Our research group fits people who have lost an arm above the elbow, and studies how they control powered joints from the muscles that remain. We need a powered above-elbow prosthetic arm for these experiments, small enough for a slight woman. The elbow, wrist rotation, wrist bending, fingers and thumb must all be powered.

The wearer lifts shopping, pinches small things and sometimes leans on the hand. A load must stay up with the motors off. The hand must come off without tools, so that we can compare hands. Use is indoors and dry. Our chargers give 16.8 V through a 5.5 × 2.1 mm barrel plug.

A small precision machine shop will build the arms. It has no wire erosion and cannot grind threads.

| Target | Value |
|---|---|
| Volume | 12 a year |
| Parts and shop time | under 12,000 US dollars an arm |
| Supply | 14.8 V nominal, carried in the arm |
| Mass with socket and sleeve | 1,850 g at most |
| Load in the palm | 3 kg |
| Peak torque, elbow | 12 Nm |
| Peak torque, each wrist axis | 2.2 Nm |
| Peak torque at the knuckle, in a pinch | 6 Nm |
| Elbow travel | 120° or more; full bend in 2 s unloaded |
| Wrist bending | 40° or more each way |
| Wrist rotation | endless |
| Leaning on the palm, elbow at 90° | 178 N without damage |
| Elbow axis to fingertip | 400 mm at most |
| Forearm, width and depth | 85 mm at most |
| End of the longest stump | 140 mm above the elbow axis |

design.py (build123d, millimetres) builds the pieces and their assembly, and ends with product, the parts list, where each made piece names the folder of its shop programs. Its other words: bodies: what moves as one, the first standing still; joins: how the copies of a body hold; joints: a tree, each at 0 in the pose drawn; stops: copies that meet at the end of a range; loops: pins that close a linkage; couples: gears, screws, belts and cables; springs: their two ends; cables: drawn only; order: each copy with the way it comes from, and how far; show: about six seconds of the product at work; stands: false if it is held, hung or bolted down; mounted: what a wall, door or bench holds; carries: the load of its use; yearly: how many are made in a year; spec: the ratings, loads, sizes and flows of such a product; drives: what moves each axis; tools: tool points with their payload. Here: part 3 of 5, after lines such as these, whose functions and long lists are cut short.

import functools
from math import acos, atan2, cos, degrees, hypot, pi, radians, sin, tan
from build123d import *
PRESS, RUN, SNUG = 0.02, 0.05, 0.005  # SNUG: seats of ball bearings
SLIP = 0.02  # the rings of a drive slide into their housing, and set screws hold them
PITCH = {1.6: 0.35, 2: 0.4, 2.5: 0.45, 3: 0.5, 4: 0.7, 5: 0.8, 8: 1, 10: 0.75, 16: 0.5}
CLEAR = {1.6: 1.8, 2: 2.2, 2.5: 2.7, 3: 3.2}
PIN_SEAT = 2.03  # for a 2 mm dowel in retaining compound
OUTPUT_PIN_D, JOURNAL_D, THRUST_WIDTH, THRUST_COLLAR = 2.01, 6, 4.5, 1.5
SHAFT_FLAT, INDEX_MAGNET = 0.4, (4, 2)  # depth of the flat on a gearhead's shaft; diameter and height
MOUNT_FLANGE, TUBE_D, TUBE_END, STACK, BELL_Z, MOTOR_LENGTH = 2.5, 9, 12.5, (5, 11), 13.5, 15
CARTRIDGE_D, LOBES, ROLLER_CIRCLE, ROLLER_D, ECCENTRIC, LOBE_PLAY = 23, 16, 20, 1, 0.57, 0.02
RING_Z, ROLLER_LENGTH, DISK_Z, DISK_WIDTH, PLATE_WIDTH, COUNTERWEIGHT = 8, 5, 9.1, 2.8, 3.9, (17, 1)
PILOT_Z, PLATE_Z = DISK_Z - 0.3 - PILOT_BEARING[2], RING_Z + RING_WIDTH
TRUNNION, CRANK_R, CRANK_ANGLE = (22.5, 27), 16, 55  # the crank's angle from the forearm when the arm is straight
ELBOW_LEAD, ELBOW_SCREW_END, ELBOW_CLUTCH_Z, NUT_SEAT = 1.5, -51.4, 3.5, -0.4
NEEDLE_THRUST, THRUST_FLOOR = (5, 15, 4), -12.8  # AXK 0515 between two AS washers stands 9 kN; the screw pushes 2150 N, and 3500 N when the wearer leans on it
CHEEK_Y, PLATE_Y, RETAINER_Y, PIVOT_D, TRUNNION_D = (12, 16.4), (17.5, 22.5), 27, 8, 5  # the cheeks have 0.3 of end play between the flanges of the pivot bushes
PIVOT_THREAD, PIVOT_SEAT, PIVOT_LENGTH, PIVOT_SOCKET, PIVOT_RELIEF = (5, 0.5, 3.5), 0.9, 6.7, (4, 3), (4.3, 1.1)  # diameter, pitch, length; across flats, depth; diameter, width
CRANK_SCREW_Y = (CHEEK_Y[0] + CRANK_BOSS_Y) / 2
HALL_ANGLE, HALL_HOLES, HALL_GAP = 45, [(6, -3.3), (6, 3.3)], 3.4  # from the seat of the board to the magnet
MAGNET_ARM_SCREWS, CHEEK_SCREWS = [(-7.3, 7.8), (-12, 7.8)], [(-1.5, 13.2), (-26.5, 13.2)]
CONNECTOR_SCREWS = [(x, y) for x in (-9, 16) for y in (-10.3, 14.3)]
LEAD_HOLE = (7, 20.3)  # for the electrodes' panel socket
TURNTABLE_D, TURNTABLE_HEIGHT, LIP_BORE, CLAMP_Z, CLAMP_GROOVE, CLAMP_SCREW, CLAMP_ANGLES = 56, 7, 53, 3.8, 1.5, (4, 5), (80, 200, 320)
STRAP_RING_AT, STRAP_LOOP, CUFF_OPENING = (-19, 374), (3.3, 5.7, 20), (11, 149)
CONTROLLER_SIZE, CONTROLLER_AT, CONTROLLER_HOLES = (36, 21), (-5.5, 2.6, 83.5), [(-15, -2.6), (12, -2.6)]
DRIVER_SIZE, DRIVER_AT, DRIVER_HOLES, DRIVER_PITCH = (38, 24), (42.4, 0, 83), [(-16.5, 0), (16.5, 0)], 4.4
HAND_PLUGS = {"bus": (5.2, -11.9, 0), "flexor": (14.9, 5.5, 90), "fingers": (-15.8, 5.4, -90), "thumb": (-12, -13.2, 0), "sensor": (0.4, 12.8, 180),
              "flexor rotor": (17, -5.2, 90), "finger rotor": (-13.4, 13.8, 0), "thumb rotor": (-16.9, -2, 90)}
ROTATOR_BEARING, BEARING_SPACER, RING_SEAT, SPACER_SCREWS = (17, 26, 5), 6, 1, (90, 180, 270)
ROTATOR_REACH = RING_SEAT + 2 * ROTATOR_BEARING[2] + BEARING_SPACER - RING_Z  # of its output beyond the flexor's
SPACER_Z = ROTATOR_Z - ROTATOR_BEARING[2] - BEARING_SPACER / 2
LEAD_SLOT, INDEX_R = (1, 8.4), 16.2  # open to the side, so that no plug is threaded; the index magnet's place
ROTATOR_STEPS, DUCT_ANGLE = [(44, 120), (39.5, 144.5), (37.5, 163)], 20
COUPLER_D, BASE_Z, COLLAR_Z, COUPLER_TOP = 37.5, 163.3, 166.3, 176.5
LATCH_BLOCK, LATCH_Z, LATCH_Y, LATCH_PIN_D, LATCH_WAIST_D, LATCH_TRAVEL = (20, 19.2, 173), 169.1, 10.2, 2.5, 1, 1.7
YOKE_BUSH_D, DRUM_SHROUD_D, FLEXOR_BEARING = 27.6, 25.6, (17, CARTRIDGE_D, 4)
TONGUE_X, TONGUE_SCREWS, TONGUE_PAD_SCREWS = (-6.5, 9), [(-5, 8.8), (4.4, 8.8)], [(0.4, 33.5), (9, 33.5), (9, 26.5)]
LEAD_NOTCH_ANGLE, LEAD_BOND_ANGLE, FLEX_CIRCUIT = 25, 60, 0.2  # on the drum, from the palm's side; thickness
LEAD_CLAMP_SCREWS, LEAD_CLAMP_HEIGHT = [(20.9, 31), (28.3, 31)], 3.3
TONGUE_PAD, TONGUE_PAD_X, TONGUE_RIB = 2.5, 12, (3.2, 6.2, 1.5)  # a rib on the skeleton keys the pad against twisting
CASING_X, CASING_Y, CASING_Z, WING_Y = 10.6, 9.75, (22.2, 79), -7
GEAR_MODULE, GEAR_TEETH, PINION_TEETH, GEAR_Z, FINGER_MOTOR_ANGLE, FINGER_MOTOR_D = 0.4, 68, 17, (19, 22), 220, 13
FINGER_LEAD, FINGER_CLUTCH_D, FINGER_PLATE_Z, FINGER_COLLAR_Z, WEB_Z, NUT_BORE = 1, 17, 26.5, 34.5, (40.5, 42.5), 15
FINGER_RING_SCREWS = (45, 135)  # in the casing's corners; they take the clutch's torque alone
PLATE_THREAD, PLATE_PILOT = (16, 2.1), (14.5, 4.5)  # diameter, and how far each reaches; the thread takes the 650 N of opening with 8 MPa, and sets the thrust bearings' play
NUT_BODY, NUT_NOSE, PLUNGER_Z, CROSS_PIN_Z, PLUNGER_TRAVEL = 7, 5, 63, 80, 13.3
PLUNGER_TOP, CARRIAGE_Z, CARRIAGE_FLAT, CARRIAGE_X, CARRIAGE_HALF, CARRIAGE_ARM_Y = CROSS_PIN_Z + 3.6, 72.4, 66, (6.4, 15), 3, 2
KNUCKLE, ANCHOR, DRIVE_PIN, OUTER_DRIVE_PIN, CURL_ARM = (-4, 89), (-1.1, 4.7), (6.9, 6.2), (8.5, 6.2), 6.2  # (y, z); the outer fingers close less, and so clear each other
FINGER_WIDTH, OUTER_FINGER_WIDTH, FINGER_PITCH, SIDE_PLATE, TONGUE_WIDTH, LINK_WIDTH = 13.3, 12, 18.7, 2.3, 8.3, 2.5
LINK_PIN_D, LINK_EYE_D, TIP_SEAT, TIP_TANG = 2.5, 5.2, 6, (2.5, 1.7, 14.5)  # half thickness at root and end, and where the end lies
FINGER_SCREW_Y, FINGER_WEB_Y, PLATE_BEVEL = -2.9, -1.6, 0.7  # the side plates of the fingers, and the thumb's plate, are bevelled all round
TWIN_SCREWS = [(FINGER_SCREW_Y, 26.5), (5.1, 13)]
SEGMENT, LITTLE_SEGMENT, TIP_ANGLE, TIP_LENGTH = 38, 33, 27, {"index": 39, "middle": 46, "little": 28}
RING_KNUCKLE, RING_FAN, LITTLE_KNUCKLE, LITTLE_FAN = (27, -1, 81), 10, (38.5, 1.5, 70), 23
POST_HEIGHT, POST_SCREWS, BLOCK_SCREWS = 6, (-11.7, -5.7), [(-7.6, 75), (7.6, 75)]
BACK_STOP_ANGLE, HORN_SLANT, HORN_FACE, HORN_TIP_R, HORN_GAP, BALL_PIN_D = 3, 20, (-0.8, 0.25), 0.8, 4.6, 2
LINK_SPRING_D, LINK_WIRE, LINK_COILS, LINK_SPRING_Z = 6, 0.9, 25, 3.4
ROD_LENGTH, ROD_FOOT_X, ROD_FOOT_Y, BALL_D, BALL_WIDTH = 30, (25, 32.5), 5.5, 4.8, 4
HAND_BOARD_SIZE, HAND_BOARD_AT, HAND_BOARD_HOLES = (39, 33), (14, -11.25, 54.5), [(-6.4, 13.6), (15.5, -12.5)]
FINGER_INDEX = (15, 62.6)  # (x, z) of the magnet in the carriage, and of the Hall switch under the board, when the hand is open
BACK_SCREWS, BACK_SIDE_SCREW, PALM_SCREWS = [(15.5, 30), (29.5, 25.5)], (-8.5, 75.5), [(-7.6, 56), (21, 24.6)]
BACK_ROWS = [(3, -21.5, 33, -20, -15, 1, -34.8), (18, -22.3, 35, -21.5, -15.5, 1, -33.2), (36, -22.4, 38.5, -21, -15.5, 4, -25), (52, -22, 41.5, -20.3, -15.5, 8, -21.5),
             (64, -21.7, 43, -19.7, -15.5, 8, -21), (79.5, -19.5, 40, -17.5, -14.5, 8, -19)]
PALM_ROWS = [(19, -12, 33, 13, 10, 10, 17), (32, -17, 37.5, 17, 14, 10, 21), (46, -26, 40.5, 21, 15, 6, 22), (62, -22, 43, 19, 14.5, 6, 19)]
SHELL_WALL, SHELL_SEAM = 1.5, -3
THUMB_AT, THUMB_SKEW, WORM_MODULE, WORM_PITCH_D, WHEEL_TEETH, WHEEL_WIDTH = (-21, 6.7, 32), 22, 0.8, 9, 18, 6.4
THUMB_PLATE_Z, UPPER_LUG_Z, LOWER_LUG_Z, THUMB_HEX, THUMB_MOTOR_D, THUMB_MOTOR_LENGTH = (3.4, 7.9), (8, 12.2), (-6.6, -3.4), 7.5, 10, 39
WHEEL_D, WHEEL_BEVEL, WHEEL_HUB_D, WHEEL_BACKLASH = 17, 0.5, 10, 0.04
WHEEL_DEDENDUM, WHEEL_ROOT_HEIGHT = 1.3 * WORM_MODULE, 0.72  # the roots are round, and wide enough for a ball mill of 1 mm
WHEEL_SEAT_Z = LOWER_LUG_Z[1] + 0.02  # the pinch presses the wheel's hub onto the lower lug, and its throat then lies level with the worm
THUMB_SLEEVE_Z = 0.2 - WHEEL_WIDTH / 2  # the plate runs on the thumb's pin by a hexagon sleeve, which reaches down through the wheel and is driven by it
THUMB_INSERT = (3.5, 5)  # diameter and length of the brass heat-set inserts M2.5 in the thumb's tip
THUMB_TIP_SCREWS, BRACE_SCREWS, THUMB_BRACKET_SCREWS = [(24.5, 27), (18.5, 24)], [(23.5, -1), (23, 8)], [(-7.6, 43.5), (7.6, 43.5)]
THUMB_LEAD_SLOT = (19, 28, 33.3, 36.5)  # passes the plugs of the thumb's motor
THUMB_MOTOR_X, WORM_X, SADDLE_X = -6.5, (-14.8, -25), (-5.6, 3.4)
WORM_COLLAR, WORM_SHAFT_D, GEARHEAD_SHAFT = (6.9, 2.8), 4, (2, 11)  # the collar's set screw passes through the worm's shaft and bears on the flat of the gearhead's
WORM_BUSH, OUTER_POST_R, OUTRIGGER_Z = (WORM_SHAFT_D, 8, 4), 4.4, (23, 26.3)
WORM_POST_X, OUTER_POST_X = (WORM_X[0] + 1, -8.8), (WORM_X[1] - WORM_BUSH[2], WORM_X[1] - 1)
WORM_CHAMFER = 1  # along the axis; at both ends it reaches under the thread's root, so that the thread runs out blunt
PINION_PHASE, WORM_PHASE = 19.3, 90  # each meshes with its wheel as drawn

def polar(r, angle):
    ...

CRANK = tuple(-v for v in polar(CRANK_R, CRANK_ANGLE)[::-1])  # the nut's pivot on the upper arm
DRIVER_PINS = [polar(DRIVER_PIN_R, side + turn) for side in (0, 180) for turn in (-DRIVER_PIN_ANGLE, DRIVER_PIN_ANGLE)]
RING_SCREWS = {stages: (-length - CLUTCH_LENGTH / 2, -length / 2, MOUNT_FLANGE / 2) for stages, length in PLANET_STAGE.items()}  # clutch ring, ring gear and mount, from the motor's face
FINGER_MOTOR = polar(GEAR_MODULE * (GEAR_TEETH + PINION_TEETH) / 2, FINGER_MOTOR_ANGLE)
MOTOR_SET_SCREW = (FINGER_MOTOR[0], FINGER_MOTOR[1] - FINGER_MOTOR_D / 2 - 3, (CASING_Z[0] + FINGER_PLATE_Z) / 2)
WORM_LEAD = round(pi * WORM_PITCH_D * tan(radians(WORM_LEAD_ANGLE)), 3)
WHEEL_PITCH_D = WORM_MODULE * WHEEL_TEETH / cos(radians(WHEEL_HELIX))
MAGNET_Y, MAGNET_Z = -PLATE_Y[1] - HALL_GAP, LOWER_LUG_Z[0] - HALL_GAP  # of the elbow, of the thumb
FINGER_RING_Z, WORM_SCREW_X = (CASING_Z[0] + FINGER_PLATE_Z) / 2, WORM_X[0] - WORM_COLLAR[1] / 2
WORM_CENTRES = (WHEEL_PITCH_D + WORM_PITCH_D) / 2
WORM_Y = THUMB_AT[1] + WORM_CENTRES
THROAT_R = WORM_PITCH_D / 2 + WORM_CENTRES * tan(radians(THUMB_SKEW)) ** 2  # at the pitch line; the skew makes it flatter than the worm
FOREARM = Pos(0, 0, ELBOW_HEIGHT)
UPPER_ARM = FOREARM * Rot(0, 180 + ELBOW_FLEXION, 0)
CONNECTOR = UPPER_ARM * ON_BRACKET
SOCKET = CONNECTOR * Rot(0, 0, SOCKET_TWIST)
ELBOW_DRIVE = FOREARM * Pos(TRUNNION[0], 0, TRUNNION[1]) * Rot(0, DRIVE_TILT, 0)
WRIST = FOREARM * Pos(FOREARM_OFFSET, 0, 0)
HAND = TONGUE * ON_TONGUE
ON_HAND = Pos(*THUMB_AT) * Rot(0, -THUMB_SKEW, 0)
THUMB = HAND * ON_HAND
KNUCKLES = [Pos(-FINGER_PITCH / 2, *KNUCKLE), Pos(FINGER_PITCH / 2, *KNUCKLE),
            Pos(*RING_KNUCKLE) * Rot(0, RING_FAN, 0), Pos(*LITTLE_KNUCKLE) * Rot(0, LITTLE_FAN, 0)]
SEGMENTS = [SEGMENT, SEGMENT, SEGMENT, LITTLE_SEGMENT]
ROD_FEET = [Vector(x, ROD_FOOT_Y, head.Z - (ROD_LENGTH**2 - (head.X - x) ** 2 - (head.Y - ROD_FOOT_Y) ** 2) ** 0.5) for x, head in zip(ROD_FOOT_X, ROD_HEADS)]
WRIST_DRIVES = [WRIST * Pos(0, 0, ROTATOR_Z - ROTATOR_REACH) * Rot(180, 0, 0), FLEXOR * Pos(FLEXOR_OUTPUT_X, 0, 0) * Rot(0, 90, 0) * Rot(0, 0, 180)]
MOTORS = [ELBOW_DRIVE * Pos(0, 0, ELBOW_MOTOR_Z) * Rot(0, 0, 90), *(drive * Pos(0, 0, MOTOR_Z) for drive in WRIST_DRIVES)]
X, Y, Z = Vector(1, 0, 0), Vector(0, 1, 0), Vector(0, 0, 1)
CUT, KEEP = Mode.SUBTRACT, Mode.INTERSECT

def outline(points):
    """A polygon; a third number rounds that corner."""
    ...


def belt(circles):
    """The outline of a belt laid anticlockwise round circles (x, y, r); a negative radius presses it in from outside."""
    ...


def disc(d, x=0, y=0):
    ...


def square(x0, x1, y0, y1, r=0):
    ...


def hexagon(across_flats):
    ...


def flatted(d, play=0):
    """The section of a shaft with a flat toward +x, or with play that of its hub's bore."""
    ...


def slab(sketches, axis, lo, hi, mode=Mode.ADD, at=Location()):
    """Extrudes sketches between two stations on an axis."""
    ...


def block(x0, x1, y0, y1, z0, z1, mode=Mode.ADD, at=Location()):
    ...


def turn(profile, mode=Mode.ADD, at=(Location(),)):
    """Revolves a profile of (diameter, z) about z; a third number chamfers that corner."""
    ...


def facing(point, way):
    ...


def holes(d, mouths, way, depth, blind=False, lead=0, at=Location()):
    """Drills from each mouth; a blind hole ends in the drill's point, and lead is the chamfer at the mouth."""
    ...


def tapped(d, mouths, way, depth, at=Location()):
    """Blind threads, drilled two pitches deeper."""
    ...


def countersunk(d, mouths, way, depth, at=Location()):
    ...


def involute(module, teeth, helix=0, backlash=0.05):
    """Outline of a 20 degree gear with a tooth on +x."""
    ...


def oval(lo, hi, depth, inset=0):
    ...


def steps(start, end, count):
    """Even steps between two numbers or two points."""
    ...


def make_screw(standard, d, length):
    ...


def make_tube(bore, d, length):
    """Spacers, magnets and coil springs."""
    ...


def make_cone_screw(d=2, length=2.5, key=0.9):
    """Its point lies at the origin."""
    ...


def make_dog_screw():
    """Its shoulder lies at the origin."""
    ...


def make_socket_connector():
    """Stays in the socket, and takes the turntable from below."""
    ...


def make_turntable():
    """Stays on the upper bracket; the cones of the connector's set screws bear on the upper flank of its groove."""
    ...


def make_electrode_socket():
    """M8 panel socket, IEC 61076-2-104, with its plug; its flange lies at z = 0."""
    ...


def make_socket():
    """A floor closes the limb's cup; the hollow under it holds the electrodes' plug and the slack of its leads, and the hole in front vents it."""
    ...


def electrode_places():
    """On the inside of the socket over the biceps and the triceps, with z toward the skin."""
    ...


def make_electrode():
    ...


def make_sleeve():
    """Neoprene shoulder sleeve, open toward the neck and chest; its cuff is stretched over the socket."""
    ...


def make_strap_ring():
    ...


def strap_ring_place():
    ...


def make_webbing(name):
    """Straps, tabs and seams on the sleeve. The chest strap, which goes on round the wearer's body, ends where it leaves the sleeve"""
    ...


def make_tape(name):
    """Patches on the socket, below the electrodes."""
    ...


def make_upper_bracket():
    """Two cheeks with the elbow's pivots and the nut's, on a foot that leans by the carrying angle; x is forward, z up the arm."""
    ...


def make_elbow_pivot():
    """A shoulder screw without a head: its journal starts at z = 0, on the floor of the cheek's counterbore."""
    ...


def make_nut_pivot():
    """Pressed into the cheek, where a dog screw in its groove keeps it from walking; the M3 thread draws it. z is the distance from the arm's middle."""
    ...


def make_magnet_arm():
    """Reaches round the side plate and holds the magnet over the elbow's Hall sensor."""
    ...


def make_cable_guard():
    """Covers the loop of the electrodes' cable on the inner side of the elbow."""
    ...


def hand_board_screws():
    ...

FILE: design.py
def post_feet():
    """Where the knuckle posts of the ring and little fingers stand on the wing."""
    return [Pos(*knuckle) * Rot(0, fan, 0) * Pos(0, -POST_HEIGHT, 0) for knuckle, fan in ((RING_KNUCKLE, RING_FAN), (LITTLE_KNUCKLE, LITTLE_FAN))]


def make_skeleton():
    """The casing of clutch, screw and nut, with a lug for the motor and a wing for the outer fingers."""
    (base, top), (thread_d, thread_length) = CASING_Z, PLATE_THREAD
    with BuildPart() as skeleton:
        block(-CASING_X, CASING_X, -CASING_Y, CASING_Y, base, top)
        slab(outline([(9, base), (31, base, 2), (39, 62, 3), (41.5, 66.5, 1), (32, 71, 2), (30.5, 77.5, 1), (9, top)]), "y", -CASING_Y, WING_Y)
        slab(square(-4.3, 3.7, -14.3, -3.5, 1.5), "y", 0, WING_Y - LITTLE_KNUCKLE[1] + POST_HEIGHT - 0.5, at=post_feet()[1])
        slab([disc(4.6, *p) for p in hand_board_screws()], "y", HAND_BOARD_AT[1], -CASING_Y)
        slab([disc(4, HAND_BOARD_AT[0] + x, HAND_BOARD_AT[2] + y) for x, y, _ in (HAND_PLUGS["fingers"], HAND_PLUGS["thumb"])], "y", HAND_BOARD_AT[1], -CASING_Y)  # rests behind the plugs
        slab(outline([(10, base), (12, base), (12, 36), (10, 44)]), "y", WING_Y, -3.2)  # round the threads of the tongue's screws
        block(*TONGUE_RIB[:2], -CASING_Y - TONGUE_RIB[2], -CASING_Y, base + 0.8, 37)
        slab(disc(FINGER_MOTOR_D + 2, *FINGER_MOTOR), "z", base, FINGER_PLATE_Z)
        block(FINGER_MOTOR[0] - 2.5, FINGER_MOTOR[0] + 2.5, MOTOR_SET_SCREW[1], FINGER_MOTOR[1], base, FINGER_PLATE_Z)  # boss for the motor's set screw
        block(10.3, 20, -9, 9, FINGER_PLATE_Z, 68, CUT, Rot(0, 0, FINGER_MOTOR_ANGLE))  # room for the motor
        holes(FINGER_MOTOR_D + PRESS, [(*FINGER_MOTOR, base)], Z, FINGER_PLATE_Z - base)
        holes(2, [MOTOR_SET_SCREW], Y, 4)
        holes(FINGER_CLUTCH_D, [(0, 0, base)], Z, FINGER_PLATE_Z - base, lead=0.3)
        for d, depth in ((thread_d, thread_length + 0.8), (thread_d - PITCH[thread_d], thread_length + 1.6), (PLATE_PILOT[0], PLATE_PILOT[1] + 0.4)):
            holes(d, [(0, 0, FINGER_PLATE_Z)], Z, depth)
        for angle in FINGER_RING_SCREWS:
            holes(2, [(0, 0, FINGER_RING_Z)], Vector(*polar(1, angle)), 16)
            block(12, 16, -4, 4, base, FINGER_RING_Z + 3, CUT, Rot(0, 0, angle))  # a flat for the drill
        holes(12.1, [(0, 0, base)], Z, WEB_Z[0] - base)
        holes(JOURNAL_D + 0.3, [(0, 0, base)], Z, WEB_Z[1] - base)
        holes(NUT_BORE, [(0, 0, top)], -Z, top - WEB_Z[1], lead=0.3)
        block(5, 14, -CARRIAGE_HALF - 0.2, CARRIAGE_HALF + 0.2, CARRIAGE_FLAT - PLUNGER_TRAVEL - 1.2, top, CUT)  # slots for the carriage and the cross pin
        block(-14, -5, -2.1, 2.1, 64, top, CUT)
        slab(outline([(-CASING_X, top - 1.2), (1.2 - CASING_X, top), (-CASING_X, top)]), "y", -CASING_Y, CASING_Y, CUT)
        tapped(2.5, [(x, -CASING_Y, z) for x, z in BLOCK_SCREWS], Y, 4)
        holes(3, [(TONGUE_PAD_SCREWS[0][0], -CASING_Y, TONGUE_PAD_SCREWS[0][1])], Y, 5)
        tapped(3, [(x, -CASING_Y, z) for x, z in TONGUE_PAD_SCREWS[1:]], Y, 4.3)
        tapped(2, [(hand_board_screws()[0][0], HAND_BOARD_AT[1], hand_board_screws()[0][1])], Y, 4.6)
        holes(2, [(x, HAND_BOARD_AT[1], z) for x, z in hand_board_screws()[1:] + BACK_SCREWS + PALM_SCREWS[1:] + LEAD_CLAMP_SCREWS], Y, 5)
        tapped(2.5, [(x, CASING_Y, z) for x, z in THUMB_BRACKET_SCREWS], -Y, 4)
        tapped(2, [(PALM_SCREWS[0][0], CASING_Y, PALM_SCREWS[0][1])], -Y, 4)
        for foot in post_feet():
            countersunk(2.5, [(0, -CASING_Y - foot.position.Y, z) for z in POST_SCREWS], Y, 7, foot)
        slab(square(*THUMB_LEAD_SLOT, 1.55), "y", -CASING_Y, WING_Y, CUT)
    return skeleton.part


def make_lead_clamp():
    """Squeezes the three flexible circuits that cross the flexor against the back of the wing, so that no pull reaches their plugs."""
    (x0, z), (x1, _) = LEAD_CLAMP_SCREWS
    with BuildPart() as clamp:
        slab(belt([(x0, z, 1.8), (x1, z, 1.8)]), "y", -CASING_Y - LEAD_CLAMP_HEIGHT, -CASING_Y)
        block(x0 + 1.2, x1 - 1.2, -CASING_Y - 3 * FLEX_CIRCUIT + 0.05, -CASING_Y, z - 2, z + 2, CUT)
        holes(CLEAR[2], [(x, -CASING_Y, z) for x in (x0, x1)], -Y, LEAD_CLAMP_HEIGHT)
    return clamp.part


def make_finger_motor():
    """Brushless motor with its gearhead; the face with the shaft lies at z = 0."""
    with BuildPart() as motor:
        turn([(3.1, 0), (FINGER_MOTOR_D, 0, 0.3), (FINGER_MOTOR_D, 14.5), (12.4, 14.5), (12.4, 15), (FINGER_MOTOR_D, 15), (FINGER_MOTOR_D, 39, 0.4), (10, 39), (10, 44), (0, 44), (0, 8.1), (3.1, 8.1)])
    return motor.part


def make_gearhead_shaft(d, length):
    with BuildPart() as shaft:
        slab(disc(d), "z", -0.2, 8)
        slab(flatted(d), "z", -length, -0.2)
    return shaft.part


def make_motor_thermistor():
    """Potted; its hollow side lies on the thumb motor's case, and on the finger motor's rear end, which is as thick."""
    with BuildPart() as thermistor:
        block(4, 6.2, -1.2, 1.2, 0, 4)
        holes(THUMB_MOTOR_D, [(0, 0, 0)], Z, 4)
    return thermistor.part


def make_pinion():
    with BuildPart() as pinion:
        slab(involute(GEAR_MODULE, PINION_TEETH), "z", 0, 3.4)
        slab(flatted(3, SLIP), "z", 0, 3.4, CUT)
    return pinion.part


def make_finger_gear():
    """Turns freely on the screw's tail and drives the clutch by four pins."""
    width = GEAR_Z[1] - GEAR_Z[0]
    with BuildPart() as gear:
        slab(involute(GEAR_MODULE, GEAR_TEETH), "z", 0, width)
        holes(4.1, [(0, 0, 0)], Z, width)
        holes(PIN_SEAT, [(*p, 0) for p in DRIVER_PINS], Z, width)
        holes(3.8, [(*polar(9.8, 30 * k), 0) for k in range(12)], Z, width)
    return gear.part


def make_finger_screw():
    groove, collar = GEAR_Z[0] - 0.7, FINGER_COLLAR_Z
    with BuildPart() as screw:
        turn([(0, groove - 0.8), (4 + SNUG, groove - 0.8, 0.2), (4 + SNUG, groove), (3.2, groove), (3.2, groove + 0.65), (4 + SNUG, groove + 0.65), (4 + SNUG, FINGER_PLATE_Z + 2.6), (5, FINGER_PLATE_Z + 2.6),
              (5, collar - THRUST_WIDTH + 0.2), (JOURNAL_D, collar - THRUST_WIDTH + 0.2), (JOURNAL_D, collar), (10, collar), (10, collar + THRUST_COLLAR), (JOURNAL_D, collar + THRUST_COLLAR),
              (JOURNAL_D, WEB_Z[0]), (5, WEB_Z[0]), (5, 64.3, 0.5), (0, 64.3)])
    return screw.part


def make_thrust_plate():
    """Screwed into the casing with a pin spanner; its rim centres it there, and holds the thrust bearing's washer."""
    (d, length), (pilot, reach), floor = PLATE_THREAD, PLATE_PILOT, FINGER_COLLAR_Z - THRUST_WIDTH - FINGER_PLATE_Z
    with BuildPart() as plate:
        turn([(7 - SNUG, 0, 0.2), (d, 0, 0.2), (d, length, 0.3), (pilot - SLIP, length), (pilot - SLIP, reach, 0.2), (12.1, reach), (12.1, floor), (6, floor), (6, 2.5), (7 - SNUG, 2.5)])
        holes(1.5, [(x, 0, 0) for x in (-5.5, 5.5)], Z, 1.8, blind=True)
    return plate.part


def make_plunger():
    """Carries the nut, the cross pin and the carriage of the outer fingers."""
    with BuildPart() as plunger:
        turn([(10, PLUNGER_Z), (NUT_BORE - 0.08, PLUNGER_Z, 0.3), (NUT_BORE - 0.08, PLUNGER_TOP, 0.5), (5.5, PLUNGER_TOP), (5.5, PLUNGER_Z + 7.5), (10, PLUNGER_Z + 7.5)])
        holes(4 - PRESS, [(-8, 0, CROSS_PIN_Z)], X, 16)
        block(CARRIAGE_X[0], 8, -5, 5, CARRIAGE_FLAT - 0.05, PLUNGER_TOP, CUT)
        holes(3, [(CARRIAGE_X[0], 0, CARRIAGE_Z)], -X, 4.5)
    return plunger.part


def make_carriage():
    """Hangs on the cross pin, and is screwed to the plunger's flat."""
    (x0, _, z0), (x1, _, z1) = ROD_FEET
    (flat, end), half, lug = CARRIAGE_X, CARRIAGE_HALF, CASING_X - 0.4
    with BuildPart() as carriage:
        slab(outline([(flat, PLUNGER_TOP), (flat, CARRIAGE_FLAT), (end, CARRIAGE_FLAT), (end, CROSS_PIN_Z - 3.6), (lug, CROSS_PIN_Z - 3.6, 1.6), (lug, PLUNGER_TOP)]), "y", -half, half)
        slab(belt([(flat, 69, 0), (flat, CARRIAGE_FLAT, 0), (9.3, CARRIAGE_FLAT - 1.8, -1.8), (14.1, 61.5, 3), (x1, z1, 3), (x0, z0, 3.4), (end + 1.6, 69.8, -1.6), (end, 70, 0)]), "y", -half, CARRIAGE_ARM_Y)
        slab([disc(3.6, foot.X, foot.Z) for foot in ROD_FEET], "y", CARRIAGE_ARM_Y, ROD_FOOT_Y - BALL_WIDTH / 2)
        holes(2, [(foot.X, -half, foot.Z) for foot in ROD_FEET], Y, 7)
        holes(CLEAR[3], [(flat, 0, CARRIAGE_Z)], X, end - flat)
        holes(4 + SLIP, [(flat, 0, CROSS_PIN_Z)], X, end - flat)
        holes(INDEX_MAGNET[0] + 0.1, [(FINGER_INDEX[0], -half, FINGER_INDEX[1])], Y, INDEX_MAGNET[1])
    return carriage.part


def make_yoke_link():
    """Pulls the index and middle fingers; drawn in the frame of the hand."""
    pin = (KNUCKLE[0] + DRIVE_PIN[0], KNUCKLE[1] + DRIVE_PIN[1])
    inner = (FINGER_PITCH + FINGER_WIDTH) / 2 + 0.1
    with BuildPart() as link:
        slab(belt([(0, CROSS_PIN_Z, 3.6), (11.8, CROSS_PIN_Z + 0.5, 1.7), (11.8, CROSS_PIN_Z + 3.5, 1.7), (*pin, 3.1), (-5.5, 88.5, -6)]), "x", -inner - 2.2, inner + 2.2)
        block(-inner, inner, -10, 10.8, 70, 110, CUT)
        holes(4 + RUN, [(-20, 0, CROSS_PIN_Z)], X, 40)
        holes(3.1, [(-20, *pin)], X, 40)
    return link.part


def make_headed_pin(d, length, head):
    with BuildPart() as pin:
        turn([(0, -1.2), (head, -1.2, 0.4), (head, 0), (d, 0), (d, length, 0.2), (0, length)])
    return pin.part


def make_drive_pin():
    return make_headed_pin(3 + PRESS, FINGER_PITCH + FINGER_WIDTH + 4.8, 5.6)


def make_twin_knuckle_pin():
    return make_headed_pin(4, FINGER_PITCH + FINGER_WIDTH + 0.1, 5.2)


def make_thumb_pin():
    return make_headed_pin(4, UPPER_LUG_Z[1] - LOWER_LUG_Z[0] - 0.5, 6.5)


# ---------------------------------------------------------------- fingers; the knuckle lies at the origin


def make_knuckle_block():
    """A fork for the link of the index finger and one for the middle finger's; its lip bears on the end of the casing."""
    back, lip = -CASING_Y - KNUCKLE[0], CASING_Z[1] - KNUCKLE[1]
    outer = (FINGER_PITCH + FINGER_WIDTH) / 2 - SIDE_PLATE - 0.1
    with BuildPart() as knuckle:
        slab(belt([(0, 0, 4.8), (ANCHOR[0], ANCHOR[1] + 0.1, 3), (back - 0.25, 4, 3), (back - 3.25, -17.5, 0), (1.4, -17.5, 0), (3.4, -7.5, -2)]), "x", -outer, outer)
        block(-CASING_X, outer, back, 10, -20, lip, CUT)
        block(-CASING_X, CASING_X, back + 1.7, 10, lip, -4.9, CUT)
        block(outer - FINGER_PITCH, FINGER_PITCH - outer, -15, 10, -5.8, 10, CUT)
        for side in (-1, 1):
            block(side * (FINGER_PITCH - LINK_WIDTH - 0.2) / 2, side * (FINGER_PITCH + LINK_WIDTH + 0.2) / 2, -15, 10, 0.6, 10, CUT)
        holes(4 - PRESS, [(-20, 0, 0)], X, 40)
        holes(LINK_PIN_D - PRESS, [(-20, *ANCHOR)], X, 40)
        countersunk(2.5, [(x, back - 3.25, z - KNUCKLE[1]) for x, z in BLOCK_SCREWS], Y, 3.25)
        holes(2, [(-outer, BACK_SIDE_SCREW[0] - KNUCKLE[0], BACK_SIDE_SCREW[1] - KNUCKLE[1])], X, outer - CASING_X)
    return knuckle.part


def segment_outline(length, drive_pin):
    return belt([(0, 0, 5.3), (*drive_pin, 3), (12.8, 21, -8), (0, length, 4.8)])


def side_screws(half, places):
    for side in (-1, 1):
        holes(3.2, [(side * half, *p) for p in places], -side * X, 1.4)
        tapped(1.6, [(side * (half - 1.4), *p) for p in places], -side * X, 3.5)


def outer_screws(length):
    return [(FINGER_SCREW_Y, length - 11)]


def make_twin_segment():
    """The base segment that the index and middle fingers share."""
    outer, inner = (FINGER_PITCH + FINGER_WIDTH) / 2, (FINGER_PITCH - FINGER_WIDTH) / 2
    with BuildPart() as segment:
        slab(segment_outline(SEGMENT, DRIVE_PIN), "x", -outer, outer)
        chamfer(segment.faces().filter_by(Axis.X).edges(), PLATE_BEVEL)
        for side in (-1, 1):
            x0, x1 = side * (inner + SIDE_PLATE), side * (outer - SIDE_PLATE)
            slab(outline([(-8, -8), (12, -8), (12, 11.5), (3.8, 11.5), (3.8, 15.5), (12, 15.5), (12, 45), (-8, 45), (-8, 30), (FINGER_WEB_Y, 30), (FINGER_WEB_Y, 23), (-8, 23)]), "x", x0, x1, CUT)
        slab(square(-inner, inner, 7, 50, inner - 0.2), "y", -10, 3.8, CUT)
        slab(square(-inner, inner, 15.5, 50, inner - 0.2), "y", 3.8, 12, CUT)
        block(-inner, inner, 3.8, 12, -8, 11.5, CUT)
        holes(3, [(-outer, *DRIVE_PIN)], X, 2 * outer)
        for side in (-1, 1):
            holes(4 + RUN, [(side * outer, 0, 0)], -side * X, outer, lead=0.6)
            holes(3 - PRESS, [(side * outer, 0, SEGMENT)], -side * X, outer, lead=0.6)
        side_screws(outer, TWIN_SCREWS)
    return segment.part


def make_ring_segment(length=SEGMENT):
    half, gap = OUTER_FINGER_WIDTH / 2, FINGER_WIDTH / 2 - SIDE_PLATE
    with BuildPart() as segment:
        slab(segment_outline(length, OUTER_DRIVE_PIN), "x", -half, half)
        chamfer(segment.faces().filter_by(Axis.X).edges(), PLATE_BEVEL)
        slab(outline([(-8, -8), (12, -8), (12, 45), (-8, 45), (-8, length - 7), (FINGER_WEB_Y, length - 7), (FINGER_WEB_Y, length - 15), (-3, length - 15), (-3, length - 21), (-8, length - 21)]), "x", -gap, gap, CUT)
        holes(PIN_SEAT, [(-half, *OUTER_DRIVE_PIN)], X, 2 * half)
        for side in (-1, 1):
            holes(4 + RUN, [(side * half, 0, 0)], -side * X, half, lead=0.4)
            holes(3 - PRESS, [(side * half, 0, length)], -side * X, half, lead=0.4)
        side_screws(half, outer_screws(length))
    return segment.part


def make_little_segment():
    return make_ring_segment(LITTLE_SEGMENT)


def make_knuckle_post():
    """Carries an outer finger, anchors its coupling link and stops it just past open."""
    half, (y, z) = TONGUE_WIDTH / 2 + 0.1, OUTER_DRIVE_PIN
    stop = degrees(atan2(z, y)) + BACK_STOP_ANGLE
    pin = Pos(*polar(hypot(y, z), stop)) * Rot(0, 0, stop + HORN_SLANT)
    corners = [(pin * Pos(along, BALL_PIN_D / 2 + HORN_TIP_R)).position for along in HORN_FACE]
    horn = [(5.9, 3, -2), *((p.X, p.Y, HORN_TIP_R) for p in corners)]
    with BuildPart() as post:
        slab(belt([(0, 0, 3.7), *horn, (ANCHOR[0], ANCHOR[1] + 0.1, 2.8), (-POST_HEIGHT, 2.5, 0), (-POST_HEIGHT, -14, 0), (0.7, -13, 1)]), "x", -half, half)
        slab([square(-LINK_WIDTH / 2 - 0.1, LINK_WIDTH / 2 + 0.1, -10, 10), square(-HORN_GAP / 2, HORN_GAP / 2, 3, 12, 1.5)], "z", 0.6, 12, CUT)
        holes(4 - PRESS, [(-half, 0, 0)], X, 2 * half)
        holes(LINK_PIN_D - PRESS, [(-half, *ANCHOR)], X, 2 * half)
        tapped(2.5, [(0, -POST_HEIGHT, z) for z in POST_SCREWS], Y, 4.2)
    return post.part


def make_coupling_link(length=SEGMENT):
    """Crosses the base segment from the knuckle's back to the tip's palm side, and so curls the tip."""
    span = hypot(CURL_ARM - ANCHOR[0], length - ANCHOR[1])
    with BuildPart() as link:
        slab([disc(LINK_EYE_D), disc(LINK_EYE_D, span), square(0, span, -1.4, 1.4)], "z", -LINK_WIDTH / 2, LINK_WIDTH / 2)
        holes(LINK_PIN_D + 0.08, [(0, 0, -2), (span, 0, -2)], Z, 4)
    return link.part


def make_little_link():
    return make_coupling_link(LITTLE_SEGMENT)


def on_tip(across, along):
    """(y, z) of a point in the middle phalanx, which leans toward the palm."""
    return tuple((Rot(5 - TIP_ANGLE, 0, 0) * Pos(0, across, along)).position)[1:]


def tip_tang(play=0):
    root, end, reach = TIP_TANG
    return belt([(*on_tip(-root - play, TIP_SEAT - 1), 0), (*on_tip(root + play, TIP_SEAT - 1), 0), (*on_tip(0, reach), end + play)])


def make_tip_lever():
    """The metal root of a fingertip: it takes the joint's pin and the link's, and its tang is bonded into the nylon."""
    slot = LINK_WIDTH / 2 + 0.15
    with BuildPart() as lever:
        slab([belt([(0, 0, 4.7), (CURL_ARM, 0, 3), (*on_tip(5.4, TIP_SEAT), 0), (*on_tip(-4.4, TIP_SEAT), 0)]), tip_tang()], "x", -TONGUE_WIDTH / 2, TONGUE_WIDTH / 2)
        slab(square(-slot, slot, -10, 3.9, 1.3), "y", 3.1, 12, CUT)
        holes(3 + RUN, [(-8, 0, 0)], X, 16)
        holes(LINK_PIN_D - PRESS, [(-8, CURL_ARM, 0)], X, 16)
    return lever.part


def make_fingertip(length):
    """Middle and end phalanx in one, with three grooves along the front and back of each, save a short middle one; the middle joint lies at the origin."""
    knee, nail = length - 14, length - 0.5
    lean, bent = Rot(-TIP_ANGLE + 5, 0, 0), Rot(-TIP_ANGLE + 5, 0, 0) * Pos(0, 0, length - 14) * Rot(-15, 0, 0)
    rows = [(lean * Pos(0, 0.3, TIP_SEAT), 11, 10), (lean * Pos(0, 0.3, 7.5), 12.2, 11), (lean * Pos(0, 0, knee) * Rot(-7, 0, 0), 12, 9.4), (bent * Pos(0, 0, 7), 10.4, 8.8),
            (bent * Pos(0, 0, nail - knee - 1.3), 8.6, 7), (bent * Pos(0, 0, nail - knee + 0.3), 6, 4.4)]
    with BuildPart() as tip:
        loft([place * square(-width / 2, width / 2, -depth / 2, depth / 2, 0.3 * depth) for place, width, depth in rows], ruled=True)
        lead_in = outline([on_tip(side * (TIP_TANG[0] + more), TIP_SEAT + along) for side, more, along in ((-1, 1.2, -0.1), (1, 1.2, -0.1), (1, -0.3, 1.4), (-1, -0.3, 1.4))])
        slab([tip_tang(0.1), lead_in], "x", -TONGUE_WIDTH / 2 - 0.1, TONGUE_WIDTH / 2 + 0.1, CUT)
        for side in (-1, 1):
            if knee > 16:
                slab([belt([(x, 11.5, 1), (x, knee - 2.6, 1)]) for x in (-2.9, 0, 2.9)], "y", side * 3.6, side * 8, CUT, lean)
            slab([belt([(1.2 * x, 2.5, 0.8), (x, 10, 0.8)]) for x in (-2.3, 0, 2.3)], "y", side * 3, side * 8, CUT, bent)
    return tip.part


def make_index_tip():
    return make_fingertip(TIP_LENGTH["index"])


def make_middle_tip():
    return make_fingertip(TIP_LENGTH["middle"])


def make_little_tip():
    return make_fingertip(TIP_LENGTH["little"])


def make_link_ball():
    with BuildPart() as ball:
        Sphere(BALL_D / 2)
        block(-3, 3, -3, 3, -BALL_WIDTH / 2, BALL_WIDTH / 2, KEEP)
        holes(PIN_SEAT, [(0, 0, -3)], Z, 6)
    return ball.part


def make_link_rod():
    """Two ball eyes at right angles, and the overload spring between them, which pushes as a solid rod."""
    start, end = LINK_SPRING_Z, LINK_SPRING_Z + LINK_COILS * LINK_WIRE
    coils = [(LINK_SPRING_D - 0.6 * LINK_WIRE * (k % 2 == 0), z) for k, z in enumerate(steps(start, end, 2 * LINK_COILS + 1))]
    with BuildPart() as rod:
        turn([(0, 2.6), (1.8, 2.6), (1.8, start), *coils, (1.8, end), (1.8, ROD_LENGTH - 2.6), (0, ROD_LENGTH - 2.6)])
        slab(disc(6.4), "y", -1, 1)
        slab(disc(6.4, 0, ROD_LENGTH), "x", -1, 1)
        with Locations(Rot(90, 0, 0), Pos(0, 0, ROD_LENGTH) * Rot(0, 90, 0)):
            Sphere(BALL_D / 2 + 0.03, mode=CUT)
    return rod.part


# ---------------------------------------------------------------- thumb; x points in toward the palm, z along its axis


def thumb_points(points):
    """Sizes of the thumb are counted outward, which is -x."""
    return [(-u, *rest) for u, *rest in points]


def make_thumb_bracket():
    """A saddle for the gearmotor, a post at each end of the worm and a fork for the thumb; drawn in the frame of the hand."""
    x, y, z = THUMB_AT
    top, r, foot = CASING_Y + 3.25, OUTER_POST_R, OUTRIGGER_Z[0]
    with BuildPart() as bracket:
        block(-5.5, 20, -4.6, top - y, *UPPER_LUG_Z, at=ON_HAND)
        block(-9, 20, -4.6, top - y, *LOWER_LUG_Z, at=ON_HAND)
        block(-9, -3, -5, 5, *LOWER_LUG_Z, at=ON_HAND)  # wider under the screws of the Hall board
        block(-CASING_X - 1.2, -CASING_X, y - 4.6, top, z - 2.5, z + 15)
        block(-CASING_X, 12, 0, 20, 20, 60, CUT)
        slab(outline([(-CASING_X - 1.2, z - 7), (CASING_X, z - 7, 2), (CASING_X, 47, 2), (-4, 47), (-CASING_X, 49), (-CASING_X - 1.2, 46)]), "y", CASING_Y, top)
        slab(belt([(WORM_Y, z, 6.6), (top - 1, z + 6.6, 0), (top - 1, z - 6.6, 0)]), "x", *SADDLE_X)
        slab(belt([(WORM_Y, z, r), (top, z + r, 0), (top, foot, 0), (WORM_Y + r, foot, 0)]), "x", *WORM_POST_X)
        slab(belt([(WORM_Y, z, r), (WORM_Y - r, z + r, 0), (WORM_Y - r, foot, 0), (WORM_Y + r, foot, 0)]), "x", *OUTER_POST_X)
        block(OUTER_POST_X[0], WORM_POST_X[1], top, WORM_Y + r, *OUTRIGGER_Z)
        holes(THUMB_MOTOR_D + PRESS, [(SADDLE_X[0], WORM_Y, z)], X, 20)
        holes(WORM_SHAFT_D + 2, [(WORM_POST_X[1], WORM_Y, z)], -X, WORM_POST_X[1] - OUTER_POST_X[0])
        holes(2, [(sum(SADDLE_X) / 2, WORM_Y, z + 7)], -Z, 4)
        holes(4 - PRESS, [(0, 0, UPPER_LUG_Z[1])], -Z, 20, lead=0.3, at=ON_HAND)
        holes(1.6, [(*p, LOWER_LUG_Z[0]) for p in thumb_points(HALL_HOLES)], Z, LOWER_LUG_Z[1] - LOWER_LUG_Z[0], at=ON_HAND)
        holes(CLEAR[2.5], [(u, top, v) for u, v in THUMB_BRACKET_SCREWS], -Y, 4)
    return bracket.part


def make_thumb_motor():
    with BuildPart() as motor:
        turn([(2.1, 0), (THUMB_MOTOR_D, 0, 0.3), (THUMB_MOTOR_D, 17), (9.5, 17), (9.5, 17.5), (THUMB_MOTOR_D, 17.5), (THUMB_MOTOR_D, THUMB_MOTOR_LENGTH, 0.4), (0, THUMB_MOTOR_LENGTH), (0, 8.1), (2.1, 8.1)])
    return motor.part

def make_worm():
    """Single start, right hand; z = 0 lies opposite the wheel's centre, and +z toward the motor."""
    start, collar, end = (x - THUMB_AT[0] for x in (WORM_X[1], WORM_X[0] - WORM_COLLAR[1], WORM_X[0]))
    root, tip, bore = WORM_PITCH_D / 2 - 1.25 * WORM_MODULE, WORM_PITCH_D / 2 + WORM_MODULE, WORM_SHAFT_D + SLIP
    half = lambda r: WORM_LEAD / 4 + 0.015 + (r - WORM_PITCH_D / 2) * tan(radians(20))
    with BuildPart() as worm:
        turn([(bore, start), (WORM_COLLAR[0], start), (2 * tip, start + WORM_CHAMFER), (2 * tip, collar - WORM_CHAMFER), (WORM_COLLAR[0], collar), (bore, collar)])
        gap = Plane.XZ * outline([(root, -half(root)), (tip + 0.1, -half(tip + 0.1)), (tip + 0.1, half(tip + 0.1)), (root, half(root))])
        space = Solid.sweep(gap, Wire([Edge.make_helix(WORM_LEAD, WORM_LEAD, WORM_PITCH_D / 2)]), is_frenet=True)
        for k in range(-2, 2):
            add(Pos(0, 0, k * WORM_LEAD) * space, mode=CUT)
        turn([(bore, collar), (WORM_COLLAR[0], collar), (WORM_COLLAR[0], end), (bore, end)])
        holes(2, [(0, 0, WORM_SCREW_X - THUMB_AT[0])], X, tip)
    return worm.part


def make_worm_shaft():
    """Runs in both bushes, and is bored for the gearhead's shaft; z = 0 lies on the gearhead's face."""
    (d, length), start = GEARHEAD_SHAFT, OUTER_POST_X[0] - 0.3 - THUMB_MOTOR_X
    with BuildPart() as shaft:
        turn([(0, start), (WORM_SHAFT_D, start, 0.3), (WORM_SHAFT_D, -0.5, 0.3), (0, -0.5)])
        holes(d + SLIP, [(0, 0, -0.5)], -Z, length + 0.5, blind=True)
        holes(2.05, [(0, 0, WORM_SCREW_X - THUMB_MOTOR_X)], X, WORM_SHAFT_D)
    return shaft.part


def wheel_flank(r, z, side):
    """The angle from +y at which a flank of the wheel lies: the furthest that the worm's thread reaches there, as the two turn together."""
    reached = []
    for turned in steps(-45, 45, 361):
        x, y = polar(r, 90 + turned)
        along, across = (x * u + z * v for u, v in (polar(1, -THUMB_SKEW), polar(1, 90 - THUMB_SKEW)))
        worm_r, worm_angle = hypot(WORM_CENTRES - y, across), degrees(atan2(across, WORM_CENTRES - y))
        half = WORM_LEAD / 4 + WHEEL_BACKLASH / 2 - (worm_r - WORM_PITCH_D / 2) * tan(radians(20))
        if worm_r <= WORM_PITCH_D / 2 + WORM_MODULE:
            reached.append(side * (turned + (360 * (along + side * half) / WORM_LEAD + worm_angle) / WHEEL_TEETH))
    return side * max(reached)


def wheel_space(z):
    """The section of a tooth space on +y: its round root, two flanks that reach past the rim, and its mouth."""
    root = WHEEL_PITCH_D / 2 + THROAT_R - ((THROAT_R + WHEEL_DEDENDUM) ** 2 - z * z) ** 0.5
    radii = steps(root + WHEEL_ROOT_HEIGHT, root + WHEEL_DEDENDUM + 1.35 * WORM_MODULE, 5)
    right, left = ([Vector(*polar(r, 90 + wheel_flank(r, z, side))) for r in radii] for side in (-1, 1))
    floor = Edge.make_three_point_arc(left[0], (left[0] + right[0]).normalized() * root, right[0]).positions(steps(0, 1, 7))
    return [Edge.make_spline([p + z * Z for p in points], parameters=list(range(len(points)))) for points in (floor, right, left, [right[-1], left[-1]])]


def make_worm_wheel():
    """Its teeth wrap round the skewed worm, so that they bear along lines."""
    half, top = WHEEL_WIDTH / 2, THUMB_PLATE_Z[0]
    with BuildPart() as wheel:
        turn([(0, WHEEL_SEAT_Z), (WHEEL_HUB_D, WHEEL_SEAT_Z), (WHEEL_HUB_D, -half), (WHEEL_D, -half, WHEEL_BEVEL), (WHEEL_D, half, WHEEL_BEVEL), (WHEEL_HUB_D, half), (WHEEL_HUB_D, top), (0, top)])
        Torus(WHEEL_PITCH_D / 2 + THROAT_R, THROAT_R - WORM_MODULE, mode=CUT)
        space = Solid.make_loft([Wire(wheel_space(z)) for z in steps(-half - 0.1, half + 0.1, 7)])
        with PolarLocations(0, WHEEL_TEETH):
            add(space, mode=CUT)
        slab(hexagon(THUMB_HEX + RUN), "z", WHEEL_SEAT_Z, top, CUT)
    return wheel.part


def thumb_outline():
    return belt(thumb_points([(0, 0, 5.4), (10.2, -0.8, -3.5), (14.5, 0.8, -4.6), (15.3, 14, -3.5), (17.5, 25, 4.5), (24, 27.5, 4.6), (22.8, -6, 4.6), (8.5, -9, 3.5)]))


def make_thumb_plate():
    """Cranked, so that it swings round the worm."""
    with BuildPart() as plate:
        slab(thumb_outline(), "z", *THUMB_PLATE_Z)
        chamfer(plate.faces().filter_by(Axis.Z).edges(), PLATE_BEVEL)
        slab(hexagon(THUMB_HEX), "z", THUMB_SLEEVE_Z, THUMB_PLATE_Z[0])
        holes(4 + RUN, [(0, 0, THUMB_SLEEVE_Z)], Z, THUMB_PLATE_Z[1] - THUMB_SLEEVE_Z)
        for d, points in ((CLEAR[2.5], THUMB_TIP_SCREWS), (2.4, BRACE_SCREWS)):
            holes(d, [(*p, THUMB_PLATE_Z[0]) for p in thumb_points(points)], Z, THUMB_PLATE_Z[1] - THUMB_PLATE_Z[0])
    return plate.part


def make_thumb_tip():
    rows = [((20.5, 25, THUMB_PLATE_Z[1]), 0, 9.5, 6.5), ((20.5, 25.5, 10.5), 0, 10.5, 7), ((23.5, 29.5, 16), -22, 7.2, 7), ((21, 41, 26), -42, 6.2, 5.8), ((19.5, 50.5, 37), -36, 4.6, 4.4), ((19, 54, 42), -34, 2.8, 2.8), ((19, 54.6, 43), -34, 1.3, 1.3)]
    with BuildPart() as tip:
        loft([Pos(-u, v, z) * Rot(lean, 0, 0) * Rot(0, 0, -30) * Face(oval(-a, a, b)) for (u, v, z), lean, a, b in rows])
        holes(THUMB_INSERT[0], [(*p, THUMB_PLATE_Z[1]) for p in thumb_points(THUMB_TIP_SCREWS)], Z, THUMB_INSERT[1] + 1)
        holes(6, [(-23.5, 18, 17)], Y, 5.6)
    return tip.part


def make_thumb_insert():
    d, length = THUMB_INSERT
    with BuildPart() as insert:
        turn([(2.5, -length), (d, -length), (d, 0), (2.5, 0)])
    return insert.part


def make_thumb_brace():
    """Hangs from the thumb plate and holds the magnet under the thumb's Hall sensor."""
    (u0, v0), (u1, v1) = BRACE_SCREWS
    with BuildPart() as brace:
        slab(belt(thumb_points([(u1, v1, 2.6), (u0, v0, 2.6)])), "z", -12.7, THUMB_PLATE_Z[0])
        slab(belt(thumb_points([(0, 0, 2.7), (u1, (v0 + v1) / 2, 2.6), (u0, v0, 2.6)])), "z", -12.7, -10.4)
        slab(disc(5.2), "z", -10.4, MAGNET_Z)
        holes(3.1, [(0, 0, MAGNET_Z)], -Z, 2)
        holes(1.7, [(*p, THUMB_PLATE_Z[0]) for p in thumb_points(BRACE_SCREWS)], -Z, 7)
    return brace.part


# ---------------------------------------------------------------- covers of the hand


def shell_body(rows, inset, way):
    """A crowned body on one side of the seam; the inner one reaches past the seam and both ends."""
    sections = []
    for k, (z, x0, x1, y0, y1, x, y) in enumerate(rows):
        rim, drop = SHELL_SEAM + way * (0.1 - inset), way * inset
        z += inset * (-1 if k == 0 else k == len(rows) - 1)
        sections.append(Pos(0, 0, z) * outline([(x0 + inset, rim), (x0 + inset, y0 - drop, 7 - inset), (x, y - drop, 22 - inset), (x1 - inset, y1 - drop, 9 - inset), (x1 - inset, rim)]).outer_wire())
    return Solid.make_loft(sections)


def make_back_cover():
    with BuildPart() as cover:
        add(shell_body(BACK_ROWS, 0, -1))
        add(shell_body(BACK_ROWS, SHELL_WALL, -1), mode=CUT)
        with BuildPart() as bosses:
            slab([disc(6.4, *p) for p in BACK_SCREWS], "y", -32, -CASING_Y)
            slab(disc(6, *BACK_SIDE_SCREW), "x", -25, -(FINGER_PITCH + FINGER_WIDTH) / 2 + SIDE_PLATE + 0.1)
            add(shell_body(BACK_ROWS, SHELL_WALL / 2, -1), mode=KEEP)
        block(0, BACK_SCREWS[0][0] - 2.4, -CASING_Y - TONGUE_PAD, -CASING_Y, 25, 35, CUT)  # room for the tongue
        slab(outline([(-30, 17), (-18, 8.5, 5), (-12, 8), (-4, 3.5, 8), (12, 8.5), (20, 16.5, 6), (50, 16.5), (50, 0), (-30, 0)]), "y", -40, 0, CUT)
        slab(outline([(-15, 0), (-15, 17), (-8, 22), (-8, 66), (-2, 71), (-2, 0)]), "x", -30, -15, CUT)  # open toward the thumb
        slab(outline([(33.5, 80), (43.5, 61, 10), (50, 55), (50, 80)]), "y", -13, 0, CUT)
        holes(CLEAR[2] + 0.1, [(x, -CASING_Y, z) for x, z in BACK_SCREWS], -Y, 4)
        holes(4.2, [(x, -CASING_Y - 3, z) for x, z in BACK_SCREWS], -Y, 20)
        holes(CLEAR[2] + 0.1, [(-13, *BACK_SIDE_SCREW)], -X, 6)
        holes(4.2, [(-17, *BACK_SIDE_SCREW)], -X, 10)
    return cover.part


def make_palm_cover():
    z, end = THUMB_AT[2], THUMB_MOTOR_X + THUMB_MOTOR_LENGTH
    with BuildPart() as cover:
        add(shell_body(PALM_ROWS, 0, 1))
        loft([Plane.YZ.offset(x) * belt([(y, z, r) for y in (9, WORM_Y)]) for x, r in ((8, 7), (end + 0.5, 7), (end + 3.5, 4))], ruled=True)  # ridge over the thumb's motor
        add(shell_body(PALM_ROWS, SHELL_WALL, 1), mode=CUT)
        slab(belt([(y, z, THUMB_MOTOR_D / 2 + 0.5) for y in (5, WORM_Y)]), "x", -3, end + 0.3, CUT)
        slab(belt([(y, z, 3) for y in (5, WORM_Y)]), "x", end, end + 2.2, CUT)  # way for its leads
        with BuildPart() as bosses:
            slab(disc(6.4, *PALM_SCREWS[0]), "y", CASING_Y, 30)
            slab(disc(6.4, *PALM_SCREWS[1]), "y", 0, 30)
            add(shell_body(PALM_ROWS, SHELL_WALL / 2, 1), mode=KEEP)
            slab(disc(6.4, *PALM_SCREWS[1]), "y", WING_Y, 1)
            slab(outline([(WING_Y, z - 5.2), (WING_Y + 3, z - 5.2), (WING_Y + 3, z - 6), (30, z - 6), (30, z), (WING_Y, z)]), "x", 15, 27, CUT)  # passes under the motor
        block(-40, 0, -5, 15.5, 0, PALM_SCREWS[0][1] - 4, CUT)  # the thumb's opening; it ends short of the screw's boss
        slab(outline([(-40, 10), (0.5, 10), (0.5, z - 7.5), (8, z - 7.5), (8, z + 7.5), (-2, z + 8.6), (-12, z + 8.6), (-40, z + 14)]), "y", 0, 40, CUT)
        slab(outline([(-40, 44), (-24, 46), (-14, 62, 12), (8, 56, 30), (30, 62), (38, 58), (50, 56.5), (50, 80), (-40, 80)]), "y", -5, 40, CUT)
        holes(CLEAR[2] + 0.1, [(x, WING_Y, v) for x, v in PALM_SCREWS], Y, 40)
        holes(4.2, [(PALM_SCREWS[0][0], CASING_Y + 3, PALM_SCREWS[0][1]), (PALM_SCREWS[1][0], WING_Y + 3, PALM_SCREWS[1][1])], Y, 40)
    return cover.part


# ---------------------------------------------------------------- assembly


def screw_at(frame, point, way):
    """A screw whose head bears at the point and whose shank points that way."""
    return frame * facing(point, -way)


def link_place(knuckle, length):
    return knuckle * Plane((0, *ANCHOR), x_dir=(0, CURL_ARM - ANCHOR[0], length - ANCHOR[1]), z_dir=X).location


def rod_place(foot, head):
    return HAND * Plane(foot, x_dir=Y.cross(head - foot), z_dir=head - foot).location


SIDES = (-1, 1)
TX, TZ = TRUNNION
FINGERS = [HAND * knuckle for knuckle in KNUCKLES]
TIPS = [finger * Pos(0, 0, length) for finger, length in zip(FINGERS, SEGMENTS)]
TWIN = HAND * Pos(0, *KNUCKLE)
BUTTONS = [WRIST * Pos(0, 0, LATCH_Z) * Rot(0, 0, angle) for angle in (180, 0)]
DRIVERS = [FOREARM * Plane((DRIVER_AT[0] - k * DRIVER_PITCH, *DRIVER_AT[1:]), x_dir=Y * (1 - 2 * k), z_dir=X).location for k in range(2)]
CONTROLLER = FOREARM * Plane(CONTROLLER_AT, x_dir=Z, z_dir=-X).location
HAND_BOARD = HAND * Plane(HAND_BOARD_AT, x_dir=X, z_dir=-Y).location
HALL_BOARDS = [FOREARM * Plane.XZ.offset(PLATE_Y[1]).location * Rot(0, 0, HALL_ANGLE), THUMB * Pos(0, 0, LOWER_LUG_Z[0]) * Rot(0, 180, 0)]
FINGER_DRIVE = HAND * Pos(*FINGER_MOTOR, CASING_Z[0])
THUMB_DRIVE = HAND * Pos(THUMB_MOTOR_X, WORM_Y, THUMB_AT[2]) * Rot(0, 90, 0)
NEEDLE_BEARINGS = [ELBOW_DRIVE * facing((0, 0, NEEDLE_THRUST[2] - 4.5), -Z), ELBOW_DRIVE * Pos(0, 0, -4.5 - THRUST_COLLAR - NEEDLE_THRUST[2])]
WORM = THUMB_DRIVE * Rot(0, 0, WORM_PHASE)
THRUST_BEARINGS = [HAND * facing((0, 0, WEB_Z[0]), -Z), HAND * Pos(0, 0, FINGER_COLLAR_Z - THRUST_WIDTH)]
SHAFT_BEARINGS = [ELBOW_DRIVE * Pos(0, 0, ELBOW_CLUTCH_Z - 2.5), HAND * Pos(0, 0, FINGER_PLATE_Z)]
PLATE_BEARINGS = [drive * Pos(0, 0, PLATE_Z) for drive in WRIST_DRIVES]
MOTOR_BEARINGS = [motor * Pos(0, 0, z) for motor in MOTORS for z in (0, TUBE_END - 3)]
ROTATOR_BEARINGS = [WRIST_DRIVES[0] * Pos(0, 0, z - ROTATOR_REACH) for z in (0, ROTATOR_BEARING[2] + BEARING_SPACER)]
FLEXOR_BEARINGS = [WRIST_DRIVES[1] * Pos(0, 0, z) for z in (0, FLEXOR_BEARING[2])]
SPACER_SCREW_PLACES = [WRIST * Rot(0, 0, angle) * facing((ROTATOR_BEARING[1] / 2, 0, SPACER_Z), X) for angle in SPACER_SCREWS]
CAMS = [drive * Pos(ECCENTRIC, 0, DISK_Z) for drive in WRIST_DRIVES]
# The point of each set screw, with z toward its head
RING_SCREW_PLACES = ([motor * facing((1.1 - CARTRIDGE_D / 2, 0, z), -X) for motor, stages in zip(MOTORS, (2, 1, 1)) for z in RING_SCREWS[stages]]
                     + [HAND * Rot(0, 0, angle) * facing((FINGER_CLUTCH_D / 2 - 1.1, 0, FINGER_RING_Z), X) for angle in FINGER_RING_SCREWS])
CLAMP_SCREW_PLACES = [CONNECTOR * Rot(0, 0, angle) * facing(((TURNTABLE_D - RUN) / 2 - CLAMP_GROOVE + 0.2, 0, CLAMP_Z), X) for angle in CLAMP_ANGLES]
SIDE_SCREWS = [(TWIN, (FINGER_PITCH + FINGER_WIDTH) / 2, TWIN_SCREWS), *((FINGERS[k], OUTER_FINGER_WIDTH / 2, outer_screws(SEGMENTS[k])) for k in (2, 3))]

if __name__ == "__main__":
    cap, button, flat, tapping = (functools.partial(make_screw, standard) for standard in ("ISO4762", "ISO7380", "ISO10642", "TAPPING"))
    once = functools.cache(lambda make, *sizes: make(*sizes))
    assembly = Compound(children=[
        UPPER_ARM * make_upper_bracket(),  # Upper bracket-1
        CONNECTOR * make_turntable(),  # Turntable-1
        CONNECTOR * make_socket_connector(),  # Socket connector-1
        *[place * make_cone_screw(*CLAMP_SCREW, 2) for place in CLAMP_SCREW_PLACES],  # Clamp screw
        *[screw_at(CONNECTOR, (*p, TURNTABLE_HEIGHT), -Z) * cap(3, 12) for p in CONNECTOR_SCREWS],  # Connector screw
        CONNECTOR * Pos(*LEAD_HOLE, TURNTABLE_HEIGHT) * make_electrode_socket(),  # Electrode socket-1
        *[screw_at(UPPER_ARM, (x, side * (CHEEK_Y[1] - 1.5), z), -side * Y) * button(2.5, 4) for side in SIDES for x, z in CHEEK_SCREWS],  # Cheek screw
        SOCKET * make_socket(),  # Socket-1
        *[SOCKET * place * once(make_electrode) for place in electrode_places()],  # Electrode
        SOCKET * make_tape("long"),  # Long tape-1
        SOCKET * make_tape("short"),  # Short tape-1
        SOCKET * make_sleeve(),  # Sleeve-1
        SOCKET * make_webbing("shoulder"),  # Shoulder strap-1
        SOCKET * make_webbing("junction"),  # Strap junction-1
        SOCKET * make_webbing("under"),  # Under strap-1
        SOCKET * make_webbing("over"),  # Over strap-1
        SOCKET * make_webbing("back"),  # Back strap-1
        SOCKET * make_webbing("top"),  # Top strap-1
        SOCKET * strap_ring_place() * make_strap_ring(),  # Strap ring-1
        *[SOCKET * strap_ring_place() * facing((-STRAP_LOOP[2] / 2, side * 5, 1.5), X) * make_tube(*STRAP_LOOP) for side in SIDES],  # Strap loop
        SOCKET * make_webbing("fold"),  # Strap fold-1
        SOCKET * make_webbing("ring"),  # Ring tab-1
        SOCKET * make_webbing("chest"),  # Chest strap-1
        SOCKET * make_webbing("hem"),  # Hem-1
        SOCKET * make_webbing("patch"),  # Cuff patch-1
        SOCKET * make_webbing("front seam"),  # Front seam tape-1
        SOCKET * make_webbing("tab"),  # Cuff tab-1
        SOCKET * make_webbing("seam"),  # Seam tape-1
        *[UPPER_ARM * facing((0, side * (CHEEK_Y[1] - PIVOT_SEAT), 0), side * Y) * once(make_elbow_pivot) for side in SIDES],  # Elbow pivot
        *[UPPER_ARM * facing((CRANK[0], 0, CRANK[1]), side * Y) * once(make_nut_pivot) for side in SIDES],  # Nut pivot
        *[UPPER_ARM * facing((CRANK[0], side * CRANK_SCREW_Y, CRANK[1] - PIVOT_D / 2), -Z) * make_dog_screw() for side in SIDES],  # Crank screw
        UPPER_ARM * make_magnet_arm(),  # Magnet arm-1
        *[screw_at(UPPER_ARM, (x, -28.5, z), Y) * cap(2, 12) for x, z in MAGNET_ARM_SCREWS],  # Magnet arm screw
        UPPER_ARM * make_cable_guard(),  # Cable guard-1
        *[screw_at(UPPER_ARM, (x, 28.5, z), -Y) * cap(2, 12) for x, z in MAGNET_ARM_SCREWS],  # Guard screw
        *[place * make_tube(0, 3, 2) for place in (UPPER_ARM * facing((0, MAGNET_Y, 0), -Y), THUMB * facing((0, 0, MAGNET_Z), -Z))],  # Sensor magnet
        *[place * make_tube(0, *INDEX_MAGNET) for place in (WRIST * facing((*polar(INDEX_R, DUCT_ANGLE), COLLAR_Z - 0.1), -Z), HAND * facing((FINGER_INDEX[0], -CARRIAGE_HALF, FINGER_INDEX[1]), Y))],  # Index magnet
